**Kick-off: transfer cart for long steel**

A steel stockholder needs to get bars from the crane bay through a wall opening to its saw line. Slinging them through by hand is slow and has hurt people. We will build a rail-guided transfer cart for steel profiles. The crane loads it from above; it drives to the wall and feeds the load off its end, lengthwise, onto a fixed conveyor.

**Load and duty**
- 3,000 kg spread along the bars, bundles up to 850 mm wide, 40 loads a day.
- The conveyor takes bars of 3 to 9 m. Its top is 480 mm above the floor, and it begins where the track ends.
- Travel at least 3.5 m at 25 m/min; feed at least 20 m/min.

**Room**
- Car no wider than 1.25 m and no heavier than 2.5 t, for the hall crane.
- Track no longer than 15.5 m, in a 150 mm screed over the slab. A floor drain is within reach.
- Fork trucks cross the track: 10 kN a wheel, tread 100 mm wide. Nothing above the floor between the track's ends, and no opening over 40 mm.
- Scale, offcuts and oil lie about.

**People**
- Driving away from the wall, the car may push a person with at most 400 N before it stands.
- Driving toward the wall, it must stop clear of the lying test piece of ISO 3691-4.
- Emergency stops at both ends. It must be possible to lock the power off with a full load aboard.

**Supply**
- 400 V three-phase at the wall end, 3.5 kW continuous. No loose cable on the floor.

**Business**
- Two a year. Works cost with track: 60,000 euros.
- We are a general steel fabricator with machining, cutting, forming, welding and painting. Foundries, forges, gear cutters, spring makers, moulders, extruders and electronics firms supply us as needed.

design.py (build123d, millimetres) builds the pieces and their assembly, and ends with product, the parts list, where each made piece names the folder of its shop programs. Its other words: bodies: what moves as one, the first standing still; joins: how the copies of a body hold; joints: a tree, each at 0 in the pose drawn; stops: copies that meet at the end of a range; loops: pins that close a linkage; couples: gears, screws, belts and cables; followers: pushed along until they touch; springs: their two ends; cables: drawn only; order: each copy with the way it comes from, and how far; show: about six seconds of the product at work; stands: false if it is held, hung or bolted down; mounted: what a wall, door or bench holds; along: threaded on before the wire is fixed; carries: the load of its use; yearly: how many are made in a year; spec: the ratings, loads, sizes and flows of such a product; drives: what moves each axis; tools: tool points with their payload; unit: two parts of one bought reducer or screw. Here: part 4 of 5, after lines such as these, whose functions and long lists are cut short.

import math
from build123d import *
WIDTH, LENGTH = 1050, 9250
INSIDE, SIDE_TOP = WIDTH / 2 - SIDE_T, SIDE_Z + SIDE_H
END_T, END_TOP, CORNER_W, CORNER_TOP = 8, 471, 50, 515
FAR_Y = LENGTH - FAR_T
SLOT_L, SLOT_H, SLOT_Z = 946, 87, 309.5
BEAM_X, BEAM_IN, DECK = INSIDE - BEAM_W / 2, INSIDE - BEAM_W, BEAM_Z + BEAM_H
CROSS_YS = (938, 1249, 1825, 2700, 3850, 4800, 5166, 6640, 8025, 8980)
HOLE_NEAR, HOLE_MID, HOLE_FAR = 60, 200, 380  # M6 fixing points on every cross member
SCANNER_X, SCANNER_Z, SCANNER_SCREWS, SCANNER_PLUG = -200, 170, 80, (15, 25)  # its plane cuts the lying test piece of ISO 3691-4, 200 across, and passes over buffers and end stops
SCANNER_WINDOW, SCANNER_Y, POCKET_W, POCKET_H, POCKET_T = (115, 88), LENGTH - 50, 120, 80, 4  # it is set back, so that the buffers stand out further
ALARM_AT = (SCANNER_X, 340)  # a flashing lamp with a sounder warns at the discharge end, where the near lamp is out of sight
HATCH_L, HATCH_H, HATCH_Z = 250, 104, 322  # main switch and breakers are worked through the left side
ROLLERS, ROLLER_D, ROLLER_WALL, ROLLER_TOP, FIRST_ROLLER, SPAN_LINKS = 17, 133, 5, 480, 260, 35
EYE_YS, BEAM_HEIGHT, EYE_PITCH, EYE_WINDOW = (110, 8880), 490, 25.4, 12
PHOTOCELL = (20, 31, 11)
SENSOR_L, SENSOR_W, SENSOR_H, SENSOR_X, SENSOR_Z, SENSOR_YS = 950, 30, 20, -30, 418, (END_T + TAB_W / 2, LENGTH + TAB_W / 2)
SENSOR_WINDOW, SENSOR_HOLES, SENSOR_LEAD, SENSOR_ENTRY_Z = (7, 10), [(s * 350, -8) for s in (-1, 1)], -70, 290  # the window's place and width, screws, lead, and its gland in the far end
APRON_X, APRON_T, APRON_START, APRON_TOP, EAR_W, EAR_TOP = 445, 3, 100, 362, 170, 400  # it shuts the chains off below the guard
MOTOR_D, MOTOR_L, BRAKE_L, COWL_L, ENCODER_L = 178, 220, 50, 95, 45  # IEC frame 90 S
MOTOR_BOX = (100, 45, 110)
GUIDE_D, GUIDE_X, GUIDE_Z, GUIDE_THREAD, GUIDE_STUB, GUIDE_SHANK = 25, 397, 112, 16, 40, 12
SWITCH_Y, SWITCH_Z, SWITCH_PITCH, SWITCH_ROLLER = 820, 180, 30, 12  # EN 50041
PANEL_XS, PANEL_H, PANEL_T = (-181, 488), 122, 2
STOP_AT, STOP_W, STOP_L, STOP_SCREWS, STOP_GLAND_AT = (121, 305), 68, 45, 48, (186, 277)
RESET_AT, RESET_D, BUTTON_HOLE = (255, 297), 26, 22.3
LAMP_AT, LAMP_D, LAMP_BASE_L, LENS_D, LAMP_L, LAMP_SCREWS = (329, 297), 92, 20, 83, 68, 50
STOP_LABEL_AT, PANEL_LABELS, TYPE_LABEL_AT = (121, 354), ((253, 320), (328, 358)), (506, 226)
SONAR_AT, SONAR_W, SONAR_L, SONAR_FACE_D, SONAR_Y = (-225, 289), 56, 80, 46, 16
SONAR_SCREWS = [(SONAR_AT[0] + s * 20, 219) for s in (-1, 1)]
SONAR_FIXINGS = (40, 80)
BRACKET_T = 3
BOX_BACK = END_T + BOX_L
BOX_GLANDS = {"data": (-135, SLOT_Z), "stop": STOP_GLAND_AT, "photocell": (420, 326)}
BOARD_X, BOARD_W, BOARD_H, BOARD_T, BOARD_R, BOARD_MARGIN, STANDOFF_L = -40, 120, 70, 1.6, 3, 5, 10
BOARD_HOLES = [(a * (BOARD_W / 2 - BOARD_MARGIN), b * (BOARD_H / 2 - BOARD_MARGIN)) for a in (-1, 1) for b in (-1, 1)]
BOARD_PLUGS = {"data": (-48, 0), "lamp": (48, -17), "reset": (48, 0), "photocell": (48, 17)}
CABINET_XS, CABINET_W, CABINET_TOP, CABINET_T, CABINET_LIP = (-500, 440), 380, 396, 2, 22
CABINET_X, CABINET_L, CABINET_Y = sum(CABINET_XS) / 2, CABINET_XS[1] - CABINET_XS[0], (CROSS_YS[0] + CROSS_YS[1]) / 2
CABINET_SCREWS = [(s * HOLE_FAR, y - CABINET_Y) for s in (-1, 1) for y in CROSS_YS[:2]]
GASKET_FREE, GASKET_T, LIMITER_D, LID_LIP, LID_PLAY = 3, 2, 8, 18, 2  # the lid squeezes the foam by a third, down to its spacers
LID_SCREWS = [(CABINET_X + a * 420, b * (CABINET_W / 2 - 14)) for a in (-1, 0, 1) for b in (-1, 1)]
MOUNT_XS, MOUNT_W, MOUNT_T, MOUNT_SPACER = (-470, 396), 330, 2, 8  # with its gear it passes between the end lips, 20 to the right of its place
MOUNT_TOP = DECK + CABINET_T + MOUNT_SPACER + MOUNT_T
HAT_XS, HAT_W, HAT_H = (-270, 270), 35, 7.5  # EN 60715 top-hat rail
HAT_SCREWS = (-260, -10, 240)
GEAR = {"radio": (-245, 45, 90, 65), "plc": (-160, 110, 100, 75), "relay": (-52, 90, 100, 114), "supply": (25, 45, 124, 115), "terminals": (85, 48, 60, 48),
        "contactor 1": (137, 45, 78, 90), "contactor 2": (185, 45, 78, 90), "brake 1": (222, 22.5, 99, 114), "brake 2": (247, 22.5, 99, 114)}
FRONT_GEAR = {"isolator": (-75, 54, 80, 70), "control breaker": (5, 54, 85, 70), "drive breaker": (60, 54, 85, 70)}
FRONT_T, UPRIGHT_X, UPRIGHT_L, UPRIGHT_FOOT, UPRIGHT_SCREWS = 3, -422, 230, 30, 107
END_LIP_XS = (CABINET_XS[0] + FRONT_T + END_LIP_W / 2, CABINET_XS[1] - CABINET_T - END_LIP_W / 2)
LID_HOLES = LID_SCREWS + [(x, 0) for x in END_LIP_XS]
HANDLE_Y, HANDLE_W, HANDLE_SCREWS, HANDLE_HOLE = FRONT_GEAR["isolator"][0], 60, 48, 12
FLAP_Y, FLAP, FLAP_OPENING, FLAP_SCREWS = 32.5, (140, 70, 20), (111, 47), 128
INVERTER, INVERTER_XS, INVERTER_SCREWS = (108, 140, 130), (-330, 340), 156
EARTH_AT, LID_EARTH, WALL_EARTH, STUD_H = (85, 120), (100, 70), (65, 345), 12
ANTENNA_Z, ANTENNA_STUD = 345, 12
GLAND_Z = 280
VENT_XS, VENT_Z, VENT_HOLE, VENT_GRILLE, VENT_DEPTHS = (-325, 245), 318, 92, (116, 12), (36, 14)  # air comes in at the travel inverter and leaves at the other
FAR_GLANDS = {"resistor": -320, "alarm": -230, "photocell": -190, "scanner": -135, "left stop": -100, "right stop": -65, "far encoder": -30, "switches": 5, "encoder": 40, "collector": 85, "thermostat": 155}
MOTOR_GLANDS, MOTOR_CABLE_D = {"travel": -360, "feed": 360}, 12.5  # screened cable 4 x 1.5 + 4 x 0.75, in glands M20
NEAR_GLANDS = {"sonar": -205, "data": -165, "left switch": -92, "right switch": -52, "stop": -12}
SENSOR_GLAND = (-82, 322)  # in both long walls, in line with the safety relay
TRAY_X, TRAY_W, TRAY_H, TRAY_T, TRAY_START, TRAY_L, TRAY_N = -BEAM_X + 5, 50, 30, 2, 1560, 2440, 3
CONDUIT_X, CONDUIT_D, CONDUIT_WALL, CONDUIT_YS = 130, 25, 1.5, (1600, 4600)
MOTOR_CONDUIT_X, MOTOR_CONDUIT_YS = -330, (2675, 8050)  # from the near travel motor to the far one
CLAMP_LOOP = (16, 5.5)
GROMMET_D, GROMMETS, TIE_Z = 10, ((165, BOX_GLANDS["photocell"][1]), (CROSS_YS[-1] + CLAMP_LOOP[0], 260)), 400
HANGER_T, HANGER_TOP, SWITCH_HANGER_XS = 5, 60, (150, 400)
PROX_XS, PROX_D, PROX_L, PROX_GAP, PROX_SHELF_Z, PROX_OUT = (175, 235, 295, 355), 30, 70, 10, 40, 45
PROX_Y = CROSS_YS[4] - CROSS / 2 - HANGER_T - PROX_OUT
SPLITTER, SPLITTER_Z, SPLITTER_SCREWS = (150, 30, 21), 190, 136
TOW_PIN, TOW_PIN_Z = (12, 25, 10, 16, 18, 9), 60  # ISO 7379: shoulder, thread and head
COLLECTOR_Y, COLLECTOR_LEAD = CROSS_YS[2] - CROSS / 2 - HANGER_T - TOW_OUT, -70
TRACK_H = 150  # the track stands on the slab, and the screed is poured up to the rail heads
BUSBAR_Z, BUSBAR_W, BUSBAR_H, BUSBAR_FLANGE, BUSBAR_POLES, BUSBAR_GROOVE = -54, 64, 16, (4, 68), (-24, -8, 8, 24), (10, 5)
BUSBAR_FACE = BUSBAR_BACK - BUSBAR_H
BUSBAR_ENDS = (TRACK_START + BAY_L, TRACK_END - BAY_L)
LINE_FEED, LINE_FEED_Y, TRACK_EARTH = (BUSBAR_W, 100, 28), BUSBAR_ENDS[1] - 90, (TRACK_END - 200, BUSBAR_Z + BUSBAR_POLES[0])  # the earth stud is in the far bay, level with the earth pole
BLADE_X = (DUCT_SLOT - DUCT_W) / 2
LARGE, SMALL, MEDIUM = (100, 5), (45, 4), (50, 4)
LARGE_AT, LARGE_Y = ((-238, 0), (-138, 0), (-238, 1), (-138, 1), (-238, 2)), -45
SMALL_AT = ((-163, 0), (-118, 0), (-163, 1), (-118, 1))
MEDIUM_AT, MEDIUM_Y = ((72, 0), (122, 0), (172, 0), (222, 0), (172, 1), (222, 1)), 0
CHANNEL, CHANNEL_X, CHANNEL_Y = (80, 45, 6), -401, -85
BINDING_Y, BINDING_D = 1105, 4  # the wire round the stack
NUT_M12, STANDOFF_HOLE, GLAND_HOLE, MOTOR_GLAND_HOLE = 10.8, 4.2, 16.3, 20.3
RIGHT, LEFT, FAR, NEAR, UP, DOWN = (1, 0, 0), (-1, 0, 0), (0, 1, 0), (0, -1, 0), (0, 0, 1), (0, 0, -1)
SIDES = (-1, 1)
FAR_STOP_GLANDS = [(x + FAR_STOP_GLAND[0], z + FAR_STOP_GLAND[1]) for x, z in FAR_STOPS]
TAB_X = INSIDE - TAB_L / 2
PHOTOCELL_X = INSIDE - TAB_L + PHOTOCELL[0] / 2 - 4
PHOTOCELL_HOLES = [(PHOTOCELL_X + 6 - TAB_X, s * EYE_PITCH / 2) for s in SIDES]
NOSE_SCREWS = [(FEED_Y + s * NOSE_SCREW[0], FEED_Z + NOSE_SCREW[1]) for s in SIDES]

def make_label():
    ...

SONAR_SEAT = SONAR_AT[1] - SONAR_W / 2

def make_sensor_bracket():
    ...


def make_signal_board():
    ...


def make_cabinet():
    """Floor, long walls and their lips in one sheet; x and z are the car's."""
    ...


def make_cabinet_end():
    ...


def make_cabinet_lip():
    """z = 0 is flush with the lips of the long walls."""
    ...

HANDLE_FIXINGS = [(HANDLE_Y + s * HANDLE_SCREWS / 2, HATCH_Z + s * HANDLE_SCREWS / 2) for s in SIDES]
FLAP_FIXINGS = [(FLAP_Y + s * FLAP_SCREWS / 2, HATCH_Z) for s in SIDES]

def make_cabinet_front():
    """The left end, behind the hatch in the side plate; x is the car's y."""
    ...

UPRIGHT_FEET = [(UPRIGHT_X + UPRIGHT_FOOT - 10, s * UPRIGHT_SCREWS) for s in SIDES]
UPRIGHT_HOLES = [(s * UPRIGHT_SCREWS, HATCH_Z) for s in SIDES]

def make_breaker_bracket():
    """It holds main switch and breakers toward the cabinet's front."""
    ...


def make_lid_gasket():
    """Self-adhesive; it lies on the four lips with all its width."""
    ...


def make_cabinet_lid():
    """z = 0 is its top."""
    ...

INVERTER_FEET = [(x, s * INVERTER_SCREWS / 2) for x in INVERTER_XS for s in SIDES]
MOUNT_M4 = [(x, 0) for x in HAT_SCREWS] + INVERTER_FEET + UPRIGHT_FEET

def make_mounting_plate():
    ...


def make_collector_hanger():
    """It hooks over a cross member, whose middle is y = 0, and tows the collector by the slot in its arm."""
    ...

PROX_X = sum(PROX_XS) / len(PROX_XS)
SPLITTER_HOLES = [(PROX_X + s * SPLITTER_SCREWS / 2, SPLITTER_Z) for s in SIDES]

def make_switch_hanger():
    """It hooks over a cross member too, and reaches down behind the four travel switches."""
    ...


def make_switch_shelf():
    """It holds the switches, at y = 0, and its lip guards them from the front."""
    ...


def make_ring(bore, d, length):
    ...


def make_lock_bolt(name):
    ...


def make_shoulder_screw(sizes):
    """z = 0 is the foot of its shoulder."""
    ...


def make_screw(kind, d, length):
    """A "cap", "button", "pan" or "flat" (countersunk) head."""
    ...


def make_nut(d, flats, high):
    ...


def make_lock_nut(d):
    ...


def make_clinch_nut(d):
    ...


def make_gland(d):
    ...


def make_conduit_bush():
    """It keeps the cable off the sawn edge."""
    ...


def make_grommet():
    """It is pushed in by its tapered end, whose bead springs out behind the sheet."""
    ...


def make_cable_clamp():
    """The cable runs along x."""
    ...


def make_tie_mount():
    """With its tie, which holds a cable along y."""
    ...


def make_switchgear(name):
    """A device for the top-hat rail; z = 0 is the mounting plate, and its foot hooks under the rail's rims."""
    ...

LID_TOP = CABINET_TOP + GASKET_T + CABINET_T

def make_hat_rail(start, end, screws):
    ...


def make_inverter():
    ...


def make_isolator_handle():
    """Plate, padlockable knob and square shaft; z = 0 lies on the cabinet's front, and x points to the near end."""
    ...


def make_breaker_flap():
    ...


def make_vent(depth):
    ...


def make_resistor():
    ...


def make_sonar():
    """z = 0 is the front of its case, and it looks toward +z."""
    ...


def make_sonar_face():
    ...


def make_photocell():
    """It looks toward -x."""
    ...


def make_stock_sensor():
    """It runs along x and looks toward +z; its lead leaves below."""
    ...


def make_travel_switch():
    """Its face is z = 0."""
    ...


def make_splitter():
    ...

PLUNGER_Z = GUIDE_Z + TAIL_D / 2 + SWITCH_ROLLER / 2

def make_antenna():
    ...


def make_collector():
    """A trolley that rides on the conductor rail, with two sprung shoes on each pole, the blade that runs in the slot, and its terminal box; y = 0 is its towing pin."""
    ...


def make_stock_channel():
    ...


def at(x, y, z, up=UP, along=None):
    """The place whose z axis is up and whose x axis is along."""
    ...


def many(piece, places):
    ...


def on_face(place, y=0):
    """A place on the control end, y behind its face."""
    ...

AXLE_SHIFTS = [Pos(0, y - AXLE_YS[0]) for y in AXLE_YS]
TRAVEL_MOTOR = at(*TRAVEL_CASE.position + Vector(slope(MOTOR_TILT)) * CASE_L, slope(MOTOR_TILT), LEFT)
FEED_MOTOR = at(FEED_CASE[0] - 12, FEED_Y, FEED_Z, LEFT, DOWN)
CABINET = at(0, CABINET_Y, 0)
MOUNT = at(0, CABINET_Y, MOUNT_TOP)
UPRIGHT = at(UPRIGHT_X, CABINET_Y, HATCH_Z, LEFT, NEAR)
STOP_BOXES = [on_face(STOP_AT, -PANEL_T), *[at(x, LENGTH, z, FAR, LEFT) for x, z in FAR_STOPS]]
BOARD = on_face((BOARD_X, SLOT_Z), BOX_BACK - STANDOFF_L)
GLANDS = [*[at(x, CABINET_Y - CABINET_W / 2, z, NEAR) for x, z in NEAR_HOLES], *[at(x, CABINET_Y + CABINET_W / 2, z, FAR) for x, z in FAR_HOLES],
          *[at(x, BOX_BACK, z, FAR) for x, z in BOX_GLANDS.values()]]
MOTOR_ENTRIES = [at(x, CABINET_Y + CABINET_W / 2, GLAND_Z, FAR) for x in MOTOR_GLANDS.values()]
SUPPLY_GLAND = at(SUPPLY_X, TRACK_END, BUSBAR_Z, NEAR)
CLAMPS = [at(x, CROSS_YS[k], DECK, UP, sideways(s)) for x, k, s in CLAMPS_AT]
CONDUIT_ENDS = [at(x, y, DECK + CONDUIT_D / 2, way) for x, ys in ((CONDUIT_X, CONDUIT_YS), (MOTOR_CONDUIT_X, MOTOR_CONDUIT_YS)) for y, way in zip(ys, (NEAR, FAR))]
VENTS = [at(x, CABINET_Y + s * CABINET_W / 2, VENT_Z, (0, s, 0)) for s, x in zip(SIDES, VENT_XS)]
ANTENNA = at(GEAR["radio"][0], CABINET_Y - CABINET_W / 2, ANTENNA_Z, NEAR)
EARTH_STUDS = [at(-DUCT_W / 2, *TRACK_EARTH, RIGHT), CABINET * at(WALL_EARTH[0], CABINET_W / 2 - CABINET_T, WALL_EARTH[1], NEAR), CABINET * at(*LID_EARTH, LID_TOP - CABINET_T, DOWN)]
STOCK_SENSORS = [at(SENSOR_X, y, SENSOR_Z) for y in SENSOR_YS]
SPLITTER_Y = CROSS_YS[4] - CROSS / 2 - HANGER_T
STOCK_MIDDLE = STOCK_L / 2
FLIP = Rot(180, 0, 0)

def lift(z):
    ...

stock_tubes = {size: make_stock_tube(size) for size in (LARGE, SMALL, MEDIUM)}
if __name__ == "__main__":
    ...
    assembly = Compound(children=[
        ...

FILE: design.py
        *many(make_label(), [*[on_face(p, -PANEL_T) for p in PANEL_LABELS], on_face(TYPE_LABEL_AT)]),  # Label
        on_face(STOP_LABEL_AT, -PANEL_T) * make_label(),  # Stop label-1
        Pos(SONAR_AT[0], 0) * make_sensor_bracket(),  # Sensor bracket-1
        on_face(SONAR_AT, SONAR_Y) * make_sonar(),  # Distance sensor-1
        on_face(SONAR_AT, SONAR_Y) * make_sonar_face(),  # Sensor face-1
        *many(make_screw("button", 5, 10), [at(SONAR_AT[0], y, SONAR_SEAT - BRACKET_T, DOWN) for y in SONAR_FIXINGS]),  # Sensor screw
        *many(make_screw("button", 5, 20), [on_face(p) for p in SONAR_SCREWS]),  # Bracket screw
        *many(make_lock_nut(5), [on_face(p, END_T + BRACKET_T) * FLIP for p in SONAR_SCREWS]),  # Bracket nut
        *many(make_ring(3, STANDOFF_HOLE, STANDOFF_L), [BOARD * Pos(x, y, -STANDOFF_L) for x, y in BOARD_HOLES]),  # Standoff
        BOARD * make_signal_board(),  # Signal board-1
        *many(make_screw("pan", 3, 6), [BOARD * Pos(x, y, BOARD_T) for x, y in BOARD_HOLES]),  # Board screw
        # cabinet
        CABINET * make_cabinet(),  # Cabinet-1
        at(CABINET_XS[1] - CABINET_T, CABINET_Y, 0, RIGHT) * make_cabinet_end(),  # Cabinet end-1
        at(CABINET_XS[0], CABINET_Y, 0, RIGHT) * make_cabinet_front(),  # Cabinet front-1
        *many(make_cabinet_lip(), [CABINET * Pos(x, 0, CABINET_TOP) for x in END_LIP_XS]),  # Cabinet lip
        *many(make_clinch_nut(5), [*[CABINET * at(x, y, CABINET_TOP - CABINET_T, DOWN) for x, y in LID_SCREWS], MOUNT * at(*EARTH_AT, -MOUNT_T, DOWN), *[at(APRON_X + APRON_T, y, z, RIGHT) for y, z in NOSE_SCREWS]]),  # Clinch nut
        *many(make_clinch_nut(4), [MOUNT * at(x, y, -MOUNT_T, DOWN) for x, y in MOUNT_M4]),  # Small clinch nut
        ANTENNA * make_antenna(),  # Antenna-1
        VENTS[0] * make_vent(VENT_DEPTHS[0]),  # Filter fan-1
        VENTS[1] * make_vent(VENT_DEPTHS[1]),  # Outlet filter-1
        *many(make_gland(16), [*GLANDS, SUPPLY_GLAND]),  # Gland
        *many(make_nut(16, 22, 5), [p * lift(-CABINET_T) * FLIP for p in [*GLANDS, ANTENNA]]),  # Gland nut
        *many(make_gland(20), MOTOR_ENTRIES),  # Motor gland
        *many(make_nut(20, 24, 4), [p * lift(-CABINET_T) * FLIP for p in MOTOR_ENTRIES]),  # Motor gland nut
        *many(make_ring(6.4, 15, MOUNT_SPACER), [CABINET * Pos(x, y, DECK + CABINET_T) for x, y in CABINET_SCREWS]),  # Plate spacer
        MOUNT * lift(-MOUNT_T) * make_mounting_plate(),  # Mounting plate-1
        *many(make_lock_bolt("Cabinet bolt"), [MOUNT * Pos(x, y) for x, y in CABINET_SCREWS]),  # Cabinet bolt
        MOUNT * make_hat_rail(*HAT_XS, HAT_SCREWS),  # Top-hat rail-1
        CABINET * make_breaker_bracket(),  # Breaker bracket-1
        UPRIGHT * make_hat_rail(-UPRIGHT_L / 2, UPRIGHT_L / 2, [y for y, _ in UPRIGHT_HOLES]),  # Breaker rail-1
        *many(make_screw("pan", 4, 6), [*[MOUNT * Pos(x, 0, 1) for x in HAT_SCREWS], *[UPRIGHT * Pos(y, 0, 1) for y, _ in UPRIGHT_HOLES]]),  # Top-hat screw
        *many(make_screw("pan", 4, 8), [MOUNT * Pos(x, y, 4) for x, y in INVERTER_FEET]),  # Inverter screw
        *many(make_screw("pan", 4, 8), [MOUNT * Pos(x, y, BRACKET_T) for x, y in UPRIGHT_FEET]),  # Breaker screw
        MOUNT * Pos(*EARTH_AT) * make_ring(5.3, 10, 1),  # Earth lug-1
        MOUNT * Pos(*EARTH_AT, 1) * make_ring(5.3, 10, 0.6),  # Toothed washer-1
        MOUNT * Pos(*EARTH_AT, 1.6) * make_screw("pan", 5, 8),  # Earth screw-1
        *many(make_inverter(), [MOUNT * Pos(x, 0) for x in INVERTER_XS]),  # Inverter
        MOUNT * Pos(GEAR["radio"][0], 0) * make_switchgear("radio"),  # Radio receiver-1
        MOUNT * Pos(GEAR["plc"][0], 0) * make_switchgear("plc"),  # PLC-1
        MOUNT * Pos(GEAR["relay"][0], 0) * make_switchgear("relay"),  # Safety relay-1
        MOUNT * Pos(GEAR["supply"][0], 0) * make_switchgear("supply"),  # Power supply-1
        MOUNT * Pos(GEAR["terminals"][0], 0) * make_switchgear("terminals"),  # Terminals-1
        UPRIGHT * Pos(-FRONT_GEAR["isolator"][0], 0) * make_switchgear("isolator"),  # Isolator-1
        UPRIGHT * Pos(-FRONT_GEAR["control breaker"][0], 0) * make_switchgear("control breaker"),  # Control breaker-1
        UPRIGHT * Pos(-FRONT_GEAR["drive breaker"][0], 0) * make_switchgear("drive breaker"),  # Drive breaker-1
        *many(make_switchgear("contactor 1"), [MOUNT * Pos(GEAR[f"contactor {k}"][0], 0) for k in (1, 2)]),  # Contactor
        *many(make_switchgear("brake 1"), [MOUNT * Pos(GEAR[f"brake {k}"][0], 0) for k in (1, 2)]),  # Brake contactor
        CABINET * lift(CABINET_TOP) * make_lid_gasket(),  # Lid gasket-1
        *many(make_ring(5.3, LIMITER_D, GASKET_T), [CABINET * Pos(x, y, CABINET_TOP) for x, y in LID_HOLES]),  # Lid spacer
        CABINET * lift(LID_TOP) * make_cabinet_lid(),  # Cabinet lid-1
        at(CABINET_XS[0], CABINET_Y + HANDLE_Y, HATCH_Z, LEFT, NEAR) * make_isolator_handle(),  # Isolator handle-1
        at(CABINET_XS[0], CABINET_Y + FLAP_Y, HATCH_Z, LEFT, NEAR) * make_breaker_flap(),  # Breaker flap-1
        *many(make_screw("pan", 4, 8), [at(CABINET_XS[0] - 4, CABINET_Y + y, z, LEFT) for y, z in HANDLE_FIXINGS + FLAP_FIXINGS]),  # Front screw
        *many(make_screw("button", 5, 10), [CABINET * Pos(x, y, LID_TOP) for x, y in LID_HOLES]),  # Lid screw

        # under the deck
        *many(make_conduit_bush(), CONDUIT_ENDS),  # Conduit bush
        at(-(HOLE_MID + HOLE_FAR) / 2, CROSS_YS[2], DECK) * make_resistor(),  # Braking resistor-1
        *many(make_lock_bolt("Deck bolt"), [*[at(-x, CROSS_YS[2], DECK + 3) for x in (HOLE_MID, HOLE_FAR)], *[at(s * HOLE_NEAR, CROSS_YS[2], DECK + HANGER_T) for s in SIDES], *[at(x, CROSS_YS[4], DECK + HANGER_T) for x in (HOLE_MID, HOLE_FAR)], *[p * lift(1) for p in CLAMPS]]),  # Deck bolt
        *many(make_cable_clamp(), CLAMPS),  # Cable clamp
        *many(make_grommet(), [at(APRON_X, y, z, RIGHT) for y, z in GROMMETS]),  # Grommet
        at(INSIDE, GROMMETS[1][0], TIE_Z, LEFT) * make_tie_mount(),  # Tie mount-1
        Pos(0, CROSS_YS[2]) * make_collector_hanger(),  # Collector hanger-1
        Pos(0, COLLECTOR_Y) * make_collector(),  # Collector-1
        Pos(BLADE_X, COLLECTOR_Y, TOW_PIN_Z) * make_shoulder_screw(TOW_PIN),  # Collector bolt-1
        Pos(0, CROSS_YS[4]) * make_switch_hanger(),  # Switch hanger-1
        Pos(0, PROX_Y) * make_switch_shelf(),  # Switch shelf-1
        *many(make_travel_switch(), [at(x, PROX_Y, PROX_GAP) for x in PROX_XS]),  # Travel switch
        *many(make_nut(PROX_D, 36, 5), [at(x, PROX_Y, z) for z in (PROX_SHELF_Z + HANGER_T, PROX_SHELF_Z - 5) for x in PROX_XS]),  # Switch nut
        at(PROX_X, SPLITTER_Y, SPLITTER_Z, NEAR) * make_splitter(),  # Splitter-1
        *many(make_screw("cap", 4, 25), [at(x, SPLITTER_Y - SPLITTER[2], z, NEAR) for x, z in SPLITTER_HOLES]),  # Splitter screw
        *many(make_photocell(), [at(PHOTOCELL_X, y, BEAM_HEIGHT) for y in EYE_YS]),  # Photocell
        *many(make_screw("cap", 3, 16), [at(TAB_X + x, y + h, BEAM_HEIGHT + PHOTOCELL[2] / 2) for y in EYE_YS for x, h in PHOTOCELL_HOLES]),  # Photocell screw
        *many(make_stock_sensor(), STOCK_SENSORS),  # Stock sensor
        *many(make_screw("cap", 4, 30), [p * Pos(x, y, SENSOR_H) for p in STOCK_SENSORS for x, y in SENSOR_HOLES]),  # Stock sensor screw
        # stock
        *many(stock_tubes[LARGE], [at(x, LARGE_Y + STOCK_MIDDLE, ROLLER_TOP + (layer + 0.5) * LARGE[0], NEAR) for x, layer in LARGE_AT]),  # Large tube
        *many(stock_tubes[SMALL], [at(x, LARGE_Y + STOCK_MIDDLE, ROLLER_TOP + 2 * LARGE[0] + (layer + 0.5) * SMALL[0], NEAR) for x, layer in SMALL_AT]),  # Small tube
        *many(stock_tubes[MEDIUM], [at(x, MEDIUM_Y + STOCK_MIDDLE, ROLLER_TOP + (layer + 0.5) * MEDIUM[0], NEAR) for x, layer in MEDIUM_AT]),  # Medium tube
        at(CHANNEL_X, CHANNEL_Y + STOCK_MIDDLE, ROLLER_TOP, NEAR) * make_stock_channel(),  # Channel bar-1
    ])
    assembly.location = lift(TRACK_H)


# ================================================================ cables
def raised(*place):
    return list(Vector(*place) + (0, 0, TRACK_H))


def route(d, finish, *corners, on="car"):
    """A cable along straight runs, with a bend of four diameters' radius, or as large as there is room for, at each corner."""
    line = [Vector(c) for c in corners]
    ways = [(b - a).normalized() for a, b in zip(line, line[1:])]
    through = [(line[0], ways[0])]
    for k in range(1, len(line) - 1):
        if (angle := ways[k - 1].get_angle(ways[k])) > 0.5:
            room = min((line[k] - line[k - 1]).length / (1 + (k > 1)), (line[k + 1] - line[k]).length / (1 + (k < len(line) - 2))) - 0.5
            cut = min(max(4 * d * math.tan(math.radians(angle / 2)), 3 * d), room)
            through += [(line[k] - ways[k - 1] * cut, ways[k - 1]), (line[k] + ways[k] * cut, ways[k])]
    return curve(d, finish, *through, (line[-1], ways[-1]), on=on)


def curve(d, finish, *through, on="car"):
    return {"d": d, "finish": finish, "through": [[on, raised(p), list(Vector(way).normalized())] for p, way in through]}


def terminal(name, s, dx=0, z=GLAND_Z):
    """A terminal on the near (-1) or far (1) face of a device in the cabinet."""
    x, _, depth, _ = {**GEAR, "travel": (INVERTER_XS[0], *INVERTER), "feed": (INVERTER_XS[1], *INVERTER)}[name]
    return (x + dx, CABINET_Y + s * depth / 2, z)


def wire(d, finish, a, b, s, reach, z, dx=(0, 0)):
    """A wire between two devices, led out to reach from the rail, z above the mounting plate."""
    p, q = (terminal(name, s, x, MOUNT_TOP + z) for name, x in zip((a, b), dx))
    return route(d, finish, p, (p[0], CABINET_Y + s * reach, p[2]), (q[0], CABINET_Y + s * reach, q[2]), q)


def front_terminal(name, s, dy=0):
    """A terminal under (-1) or on top of (1) a device behind the cabinet's front."""
    y, _, depth, _ = FRONT_GEAR[name]
    return (UPRIGHT_X - 30, CABINET_Y + y + dy, HATCH_Z + s * depth / 2)


def level(z, *places):
    return [(p[0], p[1], z) for p in places]


def leaving(name, s, gland, out=70):
    """From a device through its gland and out of the cabinet."""
    x = ({**FAR_GLANDS, **MOTOR_GLANDS} if s > 0 else NEAR_GLANDS)[gland]
    start = terminal(name, s)
    half = {**{n: g[1] for n, g in GEAR.items()}, "travel": INVERTER[0], "feed": INVERTER[0]}[name] / 2 - 4
    near_x = min(max(x, start[0] - half), start[0] + half)
    jog = [(near_x, start[1] + s * 35, GLAND_Z), (x, start[1] + s * 95, GLAND_Z)] if near_x != x else []
    return [(near_x, start[1], GLAND_Z), *jog, (x, CABINET_Y + s * (CABINET_W / 2 + out), GLAND_Z)]


def in_tray(dx, y, layer=0):
    """Along the tray up to y."""
    x, floor = TRAY_X + dx, DECK + TRAY_T + 4 + 6 * layer
    return [(x, TRAY_START - 110 + 2 * dx, GLAND_Z + 25 + 6 * layer), (x, TRAY_START + 60, floor), (x, y, floor)]


def over_tray(dx, y):
    """Along the tray, and out over its wall at y."""
    return [*in_tray(dx, y - 120), (TRAY_X + dx, y - 50, OVER_TRAY), (TRAY_X + dx, y, OVER_TRAY)]


def plug(name, y=BOX_BACK - STANDOFF_L - BOARD_T - 8):
    return (BOARD_X + BOARD_PLUGS[name][0], y, SLOT_Z + BOARD_PLUGS[name][1])


def encoder_lead(gland, dx, shift):
    end = point(shift * TRAVEL_MOTOR, 29, 0, MOTOR_L + COWL_L + 25)
    return route(6, SIGNAL, *leaving("relay", 1, gland), *over_tray(dx, end[1]), (-400, end[1], OVER_TRAY), (-400, *end[1:]), end)


def far_stop_lead(k, *corners):
    """Through the gland beside a stop button at the far end, and up to it in a bight."""
    (x, z), box = FAR_STOP_GLANDS[k], STOP_BOXES[k + 1]
    inside = route(5, PALE, *corners, (x, FAR_Y - 60, z), (x, LENGTH + 22, z))
    bight = curve(5, PALE, (point(box, 49, -55, 46), (0.7, 0, -0.7)), (point(box, 12, -70, 24), (1, -0.6, 0)), (point(box, -8, -47, 16), UP))
    return {**inside, "through": inside["through"] + bight["through"]}


def sensor_lead(s, *corners):
    """From the safety relay, through its gland in the near (-1) or far (1) wall, to the stock sensor at that end."""
    (x, z), end = SENSOR_GLAND, point(STOCK_SENSORS[s > 0], SENSOR_LEAD, 0, -6)
    return route(5, SAFETY, (x, terminal("relay", s)[1], z), (x, CABINET_Y + s * (CABINET_W / 2 + 70), z), *corners, (*end[:2], SENSOR_Z - 30), end)


def binding_wire():
    """It lies round the stack and ends in a twisted eye."""
    r, w = BINDING_D / 2, LARGE[0]
    left, right, low = LARGE_AT[0][0] - w / 2 - r, LARGE_AT[1][0] + w / 2 + r, ROLLER_TOP - r
    top, shoulder = ROLLER_TOP + 3 * w + r, ROLLER_TOP + 2 * (w + SMALL[0]) + r
    corners = [(left - 25, top + 25), (left - 25, top - 15), (left, top - 15), (left, low), (right, low), (right, shoulder), (left + w + r, top), (left, top), (left - 25, top + 25)]
    return route(BINDING_D, "steel", *[(x, BINDING_Y, z) for x, z in corners], on="stack")


def point(place, *local):
    return tuple((place * Pos(*local)).position)


OVER_TRAY, PLUG_RUN = DECK + TRAY_H + 25, 58
POWER, SIGNAL, PALE, SAFETY, EARTH = "black rubber", "dark grey plastic", "#d9d6c0 plastic", "#e0c020 plastic", "#7fb520 plastic"
SPLITTER_RUN, CELL_RUN, CLAMPED = CROSS_YS[4] + CLAMP_LOOP[0], GROMMETS[1][0], DECK + CLAMP_LOOP[1]
TRACK_STUD, WALL_STUD, LID_STUD = (point(p, 0, 0, STUD_H) for p in EARTH_STUDS)
MOTOR_BOX_AT = (0, (MOTOR_D + MOTOR_BOX[1]) / 2, (MOTOR_L - MOTOR_BOX[2]) / 2)
MOTOR_LEADS = [[point(shift * TRAVEL_MOTOR, *Vector(MOTOR_BOX_AT) - (0, 0, back)) for back in (130, 0)] for shift in AXLE_SHIFTS]
MOTOR_BOX_SIDE = point(TRAVEL_MOTOR, MOTOR_BOX[0] / 2, MOTOR_BOX_AT[1], MOTOR_L / 2)
IN_CONDUIT, UNDER_LID, STOP_RUN_Y = DECK + CONDUIT_D / 2, CABINET_TOP - 7, CROSS_YS[-1] - CLAMP_LOOP[0]
COLLECTOR_RUN = route(9, POWER, *leaving("terminals", 1, "collector"), (BLADE_X, 1540, GLAND_Z), (BLADE_X, 1620, GLAND_Z), (BLADE_X, 1620, 170))
FEED_BOX_AT = point(FEED_MOTOR, 0, MOTOR_D / 2 + MOTOR_BOX[1], MOTOR_L / 2)
FAN_LEAD = point(VENTS[0], (VENT_HOLE - 1) / 2, 0, -22)
CELL_END, PORT_Y, LEAD_X = PHOTOCELL[1] / 2, SPLITTER_Y - SPLITTER[2] / 2, SENSOR_X + SENSOR_LEAD
SONAR_RUN = route(7, PALE, (-490, 130, 315), (-490, 700, 315), (NEAR_GLANDS["sonar"], 700, 315), *leaving("plc", -1, "sonar")[::-1])
STOP_RUN = route(5, PALE, (STOP_GLAND_AT[0], -24, STOP_GLAND_AT[1]), (STOP_GLAND_AT[0], 400, STOP_GLAND_AT[1]), (NEAR_GLANDS["stop"], 650, GLAND_Z), *leaving("relay", -1, "stop")[::-1])

# Supply rails
#   400 V, three phases and earth, from a lockable switch, 16 A fuses and a 30 mA type B residual-current breaker in the building: gland in the duct's far end, line feed, conductor rail, collector, terminals, isolator.
#     drive breaker 10 A, contactors 1 and 2 in series, both inverters; control breaker 2 A, power supply.
#   24 V, 5 A: power supply to PLC, safety relay, radio receiver, contactor coils, scanner, stock sensors, filter fan and, by the data cable, the signal board (fuse 1 A).
#   earth: line feed to the track, whose lengths are welded into one; the covers by their screws. Two shoes to the terminals, and on to mounting plate, cabinet and lid;
#     the serrated cabinet bolts carry it on to the frame; motors and resistor by their cables.
# Loads
#   both travel motors (together 5.2 A, 7.8 A peak): inverter 1 (5.6 A, 8.4 A peak), by the travel cable 4 x 1.5 + 4 x 0.75,
#     which runs on from the near motor to the far one; their thermal switches lie in series on the spare pair.
#   both travel brakes (180 V DC, together 0.4 A): brake output of inverter 1, brake contactors 1 and 2 in series, each in both leads, and the travel cable.
#   roller motor (2.6 A, 3.9 A peak) and its brake: inverter 2 and its brake output, by the feed cable in the conduit. The motors' fans sit on their shafts.
#   braking resistor: chopper of inverter 1. Its thermostat lies, by its own cable, in series with the coil of contactor 1, and so cuts the supply if the chopper sticks; the safety relay then asks for a reset.
#   distance sensor: analogue input of the PLC: PLC input.
#   far alarm (0.35 A): a PLC output, by its own cable. It flashes and sounds, and the near lamp flashes, from 2 s before each start of travel or rollers until they stand.
#   both encoders, and the four travel switches by their splitter: inputs of the safety relay, which knows speed, direction and station from them and passes them to the PLC.
#   both stock sensors: inputs of the safety relay, each by its own cable; the relay tests them before each run, and a dirty window or a broken lead counts as covered.
# Stop circuit: the safety relay is programmable, and has four two-channel outputs: the safe torque off of each inverter, the contactors, and the brake contactors.
#   Every trip of travel takes the torque off inverter 1 and drops both brake contactors, so the brakes fall even if the brake output or one contactor sticks. The feedback contacts of all four
#     contactors are read before each start, and one that has not opened bars it.
#   the three stop buttons and the radio's stop: both inverters and all four contactors, until reset.
#   both bumper switches: travel only. After standstill and reset the car may creep (50 mm/s) toward the far end, off what it has met; any motion toward the near end trips again.
#   scanner: travel toward the far end, and the rollers. Its field is never off, and must be clear before torque is released toward the far end; a trip holds until the field is clear and reset is pressed.
#     Its cable also carries the relay's choice of field, 1,250 wide: 150 long over the far slow flag, at creep speed or standing; 500 long everywhere else, at standstill too. The car may back away from a trip.
#     The slow flag brings the car to creep speed 840 before the receiving conveyor, which begins at the track's end, and it docks 270 before it: neither field meets it, and the end stops lie 20 under the scan.
#   far stock sensor, 27 beyond the far end: no travel either way while it is covered, since stock then overhangs or bridges the gap to the conveyor.
#   near stock sensor, 35 behind the near end: no travel toward the near end while it is covered, so that stock never leads the bumper; it also ends the rollers' backward run.
#   rollers: released at standstill over the stop flag, so that the stock always has a conveyor under it; elsewhere they may only inch stock off a covered sensor, until the other one is covered.
#     They run backward at half speed, and the stock then stops within 35; flat stock, which passes under its beam, is stopped by the sensor, still inside the end plate.
CABLES = [
    # the collector's lead hangs in a slack bight
    {**COLLECTOR_RUN, "through": COLLECTOR_RUN["through"] + curve(9, POWER, ((BLADE_X, COLLECTOR_Y + COLLECTOR_LEAD, TOW_PIN_Z), DOWN), on="collector")["through"]},
    route(MOTOR_CABLE_D, POWER, *leaving("travel", 1, "travel"), (-420, 1500, GLAND_Z), (-420, 1900, GLAND_Z), *MOTOR_LEADS[0]),
    route(MOTOR_CABLE_D, POWER, MOTOR_BOX_SIDE, (-420, *MOTOR_BOX_SIDE[1:]), (-420, 2440, 315), (-380, 2560, 315), *[(MOTOR_CONDUIT_X, y, IN_CONDUIT) for y in (MOTOR_CONDUIT_YS[0] - 40, MOTOR_CONDUIT_YS[1] + 60)], *MOTOR_LEADS[1]),
    route(MOTOR_CABLE_D, POWER, *leaving("feed", 1, "feed", 90), (CONDUIT_X, CONDUIT_YS[0] - 80, IN_CONDUIT), (CONDUIT_X, CONDUIT_YS[1] + 60, IN_CONDUIT), Vector(FEED_BOX_AT) - (0, 80, 0), FEED_BOX_AT),
    route(7, POWER, *leaving("travel", 1, "resistor", 200), (-290, 1680, DECK + 13), (-290, CROSS_YS[2] - 30, DECK + 13)),
    route(5, SIGNAL, *leaving("contactor 1", 1, "thermostat"), (-250, 1680, DECK + 13), (-250, CROSS_YS[2] - 30, DECK + 13)),
    encoder_lead("encoder", 18, AXLE_SHIFTS[0]), encoder_lead("far encoder", 4, AXLE_SHIFTS[1]),
    route(7, SIGNAL, *leaving("relay", 1, "switches"), *over_tray(11, SPLITTER_RUN), *[(x, SPLITTER_RUN, z) for x, z in ((-315, OVER_TRAY), (-235, CLAMPED), (0, CLAMPED), (90, GLAND_Z), (180, GLAND_Z))],
          (PROX_X, PORT_Y, GLAND_Z), (PROX_X, PORT_Y, SPLITTER_Z + SPLITTER[1] / 2)),
    *[curve(4, SIGNAL, ((x, PROX_Y, PROX_GAP + PROX_L), UP), (((x + PROX_X) / 2, PORT_Y, SPLITTER_Z - SPLITTER[1] / 2), UP)) for x in PROX_XS],
    route(4, SIGNAL, *leaving("plc", 1, "photocell"), *in_tray(-8, CELL_RUN), *[(x, CELL_RUN, z) for x, z in ((-420, CLAMPED), (380, CLAMPED), (425, GROMMETS[1][1]), (INSIDE - 5, GROMMETS[1][1]), (INSIDE - 5, BEAM_HEIGHT))],
          (PHOTOCELL_X, EYE_YS[1] + 45, BEAM_HEIGHT), (PHOTOCELL_X, EYE_YS[1] + CELL_END, BEAM_HEIGHT)),
    route(6, SAFETY, *leaving("relay", 1, "scanner"), *in_tray(-13, FAR_Y - 150), (-400, FAR_Y - 150, CLAMPED), (SCANNER_X, FAR_Y - 150, SCANNER_Z), (SCANNER_X, SCANNER_Y - SCANNER_PLUG[1], SCANNER_Z)),
    route(5, SIGNAL, *leaving("plc", 1, "alarm", 55), *in_tray(-16, FAR_Y - 230, 1), (TRAY_X - 16, FAR_Y - 230, OVER_TRAY), (ALARM_AT[0], FAR_Y - 50, OVER_TRAY),
          *[(ALARM_AT[0], y, ALARM_AT[1]) for y in (FAR_Y - 50, LENGTH)]),
    sensor_lead(-1, *[(LEAD_X, BOX_BACK + 40, z) for z in (SENSOR_GLAND[1], SENSOR_Z - 30)]),
    sensor_lead(1, *in_tray(-8, FAR_Y - 110, 1), *[(LEAD_X, y, z) for y, z in ((FAR_Y - 110, SENSOR_ENTRY_Z), (LENGTH + 62, SENSOR_ENTRY_Z), (LENGTH + 62, SENSOR_ENTRY_Z + 60))]),
    far_stop_lead(0, *leaving("relay", 1, "left stop"), *in_tray(-19, FAR_Y - 170)),
    far_stop_lead(1, *leaving("relay", 1, "right stop"), *in_tray(-3, STOP_RUN_Y), (-420, STOP_RUN_Y, CLAMPED), (240, STOP_RUN_Y, CLAMPED), (FAR_STOP_GLANDS[1][0], STOP_RUN_Y + 20, GLAND_Z)),
    *[route(6, SAFETY, *leaving("relay", -1, gland, CABINET_Y - CABINET_W / 2 - SWITCH_Y), (s * GUIDE_X, SWITCH_Y, GLAND_Z + 30), (s * GUIDE_X, SWITCH_Y, PLUNGER_Z + 132))
      for s, gland in ((-1, "left switch"), (1, "right switch"))],
    route(7, SIGNAL, *leaving("plc", -1, "data", 160), (BOX_GLANDS["data"][0], 400, SLOT_Z), (BOX_GLANDS["data"][0], 40, SLOT_Z), plug("data", 40), plug("data")),
    route(4, SIGNAL, plug("lamp"), plug("lamp", PLUG_RUN), (LAMP_AT[0], PLUG_RUN, LAMP_AT[1]), (LAMP_AT[0], -PANEL_T, LAMP_AT[1])),
    route(4, SIGNAL, plug("reset"), plug("reset", PLUG_RUN), (RESET_AT[0], PLUG_RUN + 6, RESET_AT[1] + 3), (RESET_AT[0], 42 - PANEL_T, RESET_AT[1] + 3)),
    route(4, SIGNAL, plug("photocell"), plug("photocell", PLUG_RUN), *[(BOX_GLANDS["photocell"][0], y, BOX_GLANDS["photocell"][1]) for y in (PLUG_RUN, GROMMETS[0][0])], (PHOTOCELL_X, *GROMMETS[0]),
          (PHOTOCELL_X, GROMMETS[0][0], BEAM_HEIGHT), (PHOTOCELL_X, EYE_YS[0] + CELL_END, BEAM_HEIGHT)),
    # the stop button's lead hangs in a bight below it
    {**STOP_RUN, "through": curve(5, PALE, ((STOP_AT[0] - 8, -18, STOP_AT[1] - 47), DOWN), ((133, -26, 238), (1, -0.6, 0)), ((170, -48, 260), (0.7, 0, 0.7)))["through"] + STOP_RUN["through"]},
    # the distance sensor's lead has a spare turn behind the window
    {**SONAR_RUN, "through": curve(7, PALE, ((SONAR_AT[0], 80, SONAR_AT[1] + SONAR_W / 2), UP), ((-260, 76, 352), LEFT), ((-310, 66, 319), DOWN), ((-284, 56, 293), RIGHT), ((-258, 46, 319), UP), ((-284, 38, 345), LEFT),
                                   ((-312, 34, 330), (-0.6, 0, -0.8)), ((-366, 34, 258), (-0.6, 0, -0.8)), ((-415, 34, 234), LEFT), ((-463, 36, 258), (-0.6, 0.1, 0.8)), ((-486, 60, 300), (-0.2, 0.7, 0.6)))["through"] + SONAR_RUN["through"]},
    # in the cabinet: 400 V
    route(7, POWER, terminal("terminals", -1, 0, MOUNT_TOP + 30), (GEAR["terminals"][0], CABINET_Y - 125, MOUNT_TOP + 30),
          *level(UNDER_LID, (GEAR["terminals"][0], CABINET_Y - 125), front_terminal("isolator", 1, -50), front_terminal("isolator", 1)), front_terminal("isolator", 1)),
    *[route(7, POWER, a, *level(MOUNT_TOP + 5, a, b), b) for a, b in ((front_terminal("isolator", -1), front_terminal("control breaker", -1, -12)), (front_terminal("control breaker", -1, 6), front_terminal("drive breaker", -1)))],
    route(7, POWER, front_terminal("drive breaker", 1), *level(UNDER_LID, front_terminal("drive breaker", 1), front_terminal("drive breaker", 1, 90), (GEAR["contactor 1"][0], CABINET_Y + 150)),
          (GEAR["contactor 1"][0], CABINET_Y + 150, MOUNT_TOP + 30), terminal("contactor 1", 1, 0, MOUNT_TOP + 30)),
    route(6, POWER, front_terminal("control breaker", 1), *level(UNDER_LID, front_terminal("control breaker", 1), (GEAR["supply"][0], CABINET_Y)), (GEAR["supply"][0], CABINET_Y, MOUNT_TOP + 3 + GEAR["supply"][3])),
    wire(7, POWER, "contactor 1", "contactor 2", -1, 80, 14, (0, 8)), wire(7, POWER, "contactor 2", "feed", -1, 110, 42, (0, -30)), wire(7, POWER, "contactor 2", "travel", -1, 145, 54, (-10, 25)),
    # in the cabinet: from the brake output through both brake contactors to the brake cores of the travel cable; their coils and feedback contacts
    wire(5, POWER, "travel", "brake 1", -1, 112, 78, (42, 0)), wire(3, POWER, "brake 1", "brake 2", -1, 80, 20), wire(5, POWER, "brake 2", "travel", -1, 138, 78, (0, 25)),
    wire(4, SAFETY, "relay", "brake 1", 1, 90, 72, (32, 0)), wire(4, SAFETY, "relay", "brake 2", 1, 100, 76, (22, 0)),
    # earth: mounting plate, cabinet, lid (with slack to lay it aside) and track
    route(4, EARTH, terminal("terminals", 1, 0, MOUNT_TOP + 14), (EARTH_AT[0], CABINET_Y + 60, MOUNT_TOP + 14), (EARTH_AT[0], CABINET_Y + 95, MOUNT_TOP + 3), (EARTH_AT[0], CABINET_Y + EARTH_AT[1] - 5, MOUNT_TOP + 3)),
    route(4, EARTH, terminal("terminals", 1, -20, MOUNT_TOP + 14), (WALL_STUD[0], WALL_STUD[1] - 25, MOUNT_TOP + 14), (WALL_STUD[0], WALL_STUD[1] - 25, WALL_STUD[2]), WALL_STUD),
    route(4, EARTH, terminal("terminals", 1, 15, MOUNT_TOP + 30), *[(x, LID_STUD[1], z) for x, z in ((LID_STUD[0], MOUNT_TOP + 30), (LID_STUD[0], 335), (275, 335), (275, 365), (LID_STUD[0], 365))], LID_STUD),
    route(4, EARTH, (BUSBAR_FACE - 5, LINE_FEED_Y + LINE_FEED[1] / 2, TRACK_EARTH[1]), (BUSBAR_FACE - 5, *TRACK_EARTH), TRACK_STUD, on="track"),
    # the building's supply, from its gland in the duct's end to the line feed
    curve(9, POWER, (point(SUPPLY_GLAND, 0, 0, -8), NEAR), (point(SUPPLY_GLAND, 0, 0, 40), NEAR), *[((BUSBAR_FACE - LINE_FEED[2] / 2, y, BUSBAR_Z), NEAR) for y in (BUSBAR_ENDS[1] + 60, LINE_FEED_Y + LINE_FEED[1] / 2 + 8)], on="track"),
    # in the cabinet: antenna, safe torque off, 24 V and control
    route(3, POWER, point(ANTENNA, 0, 0, -ANTENNA_STUD), (GEAR["radio"][0], CABINET_Y - 15, ANTENNA_Z), (GEAR["radio"][0], CABINET_Y - 15, MOUNT_TOP + 3 + GEAR["radio"][3])),
    wire(4, SAFETY, "relay", "travel", 1, 110, 70, (-7, 30)), wire(4, SAFETY, "relay", "feed", 1, 135, 76, (7, -30)), wire(4, SAFETY, "relay", "radio", -1, 90, 40, (-30, 10)),
    *[wire(4, "#2040a0 plastic", *w) for w in (("supply", "relay", 1, 85, 42), ("supply", "plc", 1, 95, 52, (10, 30)), ("plc", "radio", 1, 75, 42, (-20, 0)), ("relay", "plc", -1, 75, 44, (0, 30)), ("relay", "contactor 1", 1, 110, 60),
                                               ("relay", "contactor 2", 1, 120, 64, (6, 0)), ("plc", "travel", -1, 100, 42, (-30, 40)), ("plc", "feed", 1, 135, 52, (0, -40)))],
    route(4, "#2040a0 plastic", terminal("supply", -1, 0, VENT_Z), (GEAR["supply"][0], FAN_LEAD[1], VENT_Z), FAN_LEAD),
    binding_wire(),
]


# ================================================================ pieces
def made(name, material, finish, **more):
    return {name: {"folder": name.lower().replace(" ", "_"), "material": material, "finish": finish, **more}}


def bought(name, what, finish, material, grams, *threads, **more):
    return {name: {"bought": what, "finish": finish, "material": material, "grams": grams, **({"threads": list(threads)} if threads else {}), **more}}


def thread(male, d, pitch, start, end):
    return {"male": male, "d": d, "pitch": pitch, "from": list(start), "to": list(end)}


S235, S355, DC01, C45, CRMO, IRON, GALVANISED = "mild steel S235", "structural steel S355", "steel DC01", "steel C45", "alloy steel 42CrMo4", "ductile iron", "galvanised steel DX51D"
RED, BLACK, HOOD_PAINT, GREY, BLUE, ZINC, STEEL = "#e0102c paint", "#1c1c1e paint", "#2c2422 paint", "#6a6e68 paint", "#44607a paint", "zinc steel", "steel"
TRAVEL_UNIT = "gearmotor: helical-bevel gearbox 23.5:1, hollow shaft 35, with brake motor 400 V 1.1 kW 1410 rpm, brake 10 Nm with hand release, and encoder"
FEED_UNIT = "gearmotor: helical gearbox 26:1, shaft 25 x 50, with brake motor 400 V 1.1 kW 1410 rpm, brake 10 Nm with hand release"
STOP_UNIT, LAMP_UNIT = "emergency stop button in a box 68 x 68, two NC contacts, 24 V 3 A", "flashing lamp 24 V 7 W, diameter 92"
ALARM_UNIT = "flashing lamp with sounder 24 V 8 W, 100 dB(A), diameter 92"
SONAR_UNIT, SWITCH_UNIT = "ultrasonic distance sensor 24 V, range 8 m", "safety limit switch EN 50041, roller plunger, two contacts 24 V 3 A, positive opening at 3 mm, stroke 7 mm"
WHEEL_UNIT, RAIL_UNIT = "ball bearing 6209-2RS, 45 x 85 x 19", "insulated conductor rail, four poles, 400 V 60 A, in lengths of up to 2.8 m with plug joints and a line feed"
STANDARD = {
    "Conductor screw": "ISO10642 M4x12", "Cover screw": "ISO10642 M10x30", "Guard screw": "ISO7380 M6x12", "Nose screw": "ISO7380 M5x8", "Scanner screw": "ISO4762 M5x12", "End bolt": "ISO4017 M12x30",
    "Roller inner ring": "BEARING 6205", "Roller outer ring": "BEARING 6205", "Threaded rod": "ROD M12x90", "Rod nut": "ISO4032 M12", "Set screw": "ISO4026 M6x12", "Bar washer": "ISO7089 M16", "Bar nut": "ISO7040 M16",
    "Switch screw": "ISO4762 M5x50", "Panel screw": "ISO7380 M5x10", "Panel gland nut": "ISO4035 M12x1.5", "Device screw": "ISO7045 M4x10", "Sensor screw": "ISO7380 M5x10", "Bracket screw": "ISO7380 M5x20",
    "Bracket nut": "ISO7040 M5", "Standoff": "STANDOFF M3x10", "Board screw": "ISO7045 M3x6", "Clinch nut": "CLINCH M5", "Small clinch nut": "CLINCH M4", "Gland": "GLAND M16", "Top-hat screw": "ISO7045 M4x6",
    "Inverter screw": "ISO7045 M4x8", "Earth screw": "ISO7045 M5x8", "Lid screw": "ISO7380 M5x10", "Breaker screw": "ISO7045 M4x8", "Front screw": "ISO7045 M4x8", "Splitter screw": "ISO4762 M4x25",
    "Photocell screw": "ISO4762 M3x16", "Stock sensor screw": "ISO4762 M4x30", "Stop box screw": "ISO7045 M4x20", "Alarm screw": "ISO7045 M4x20"}
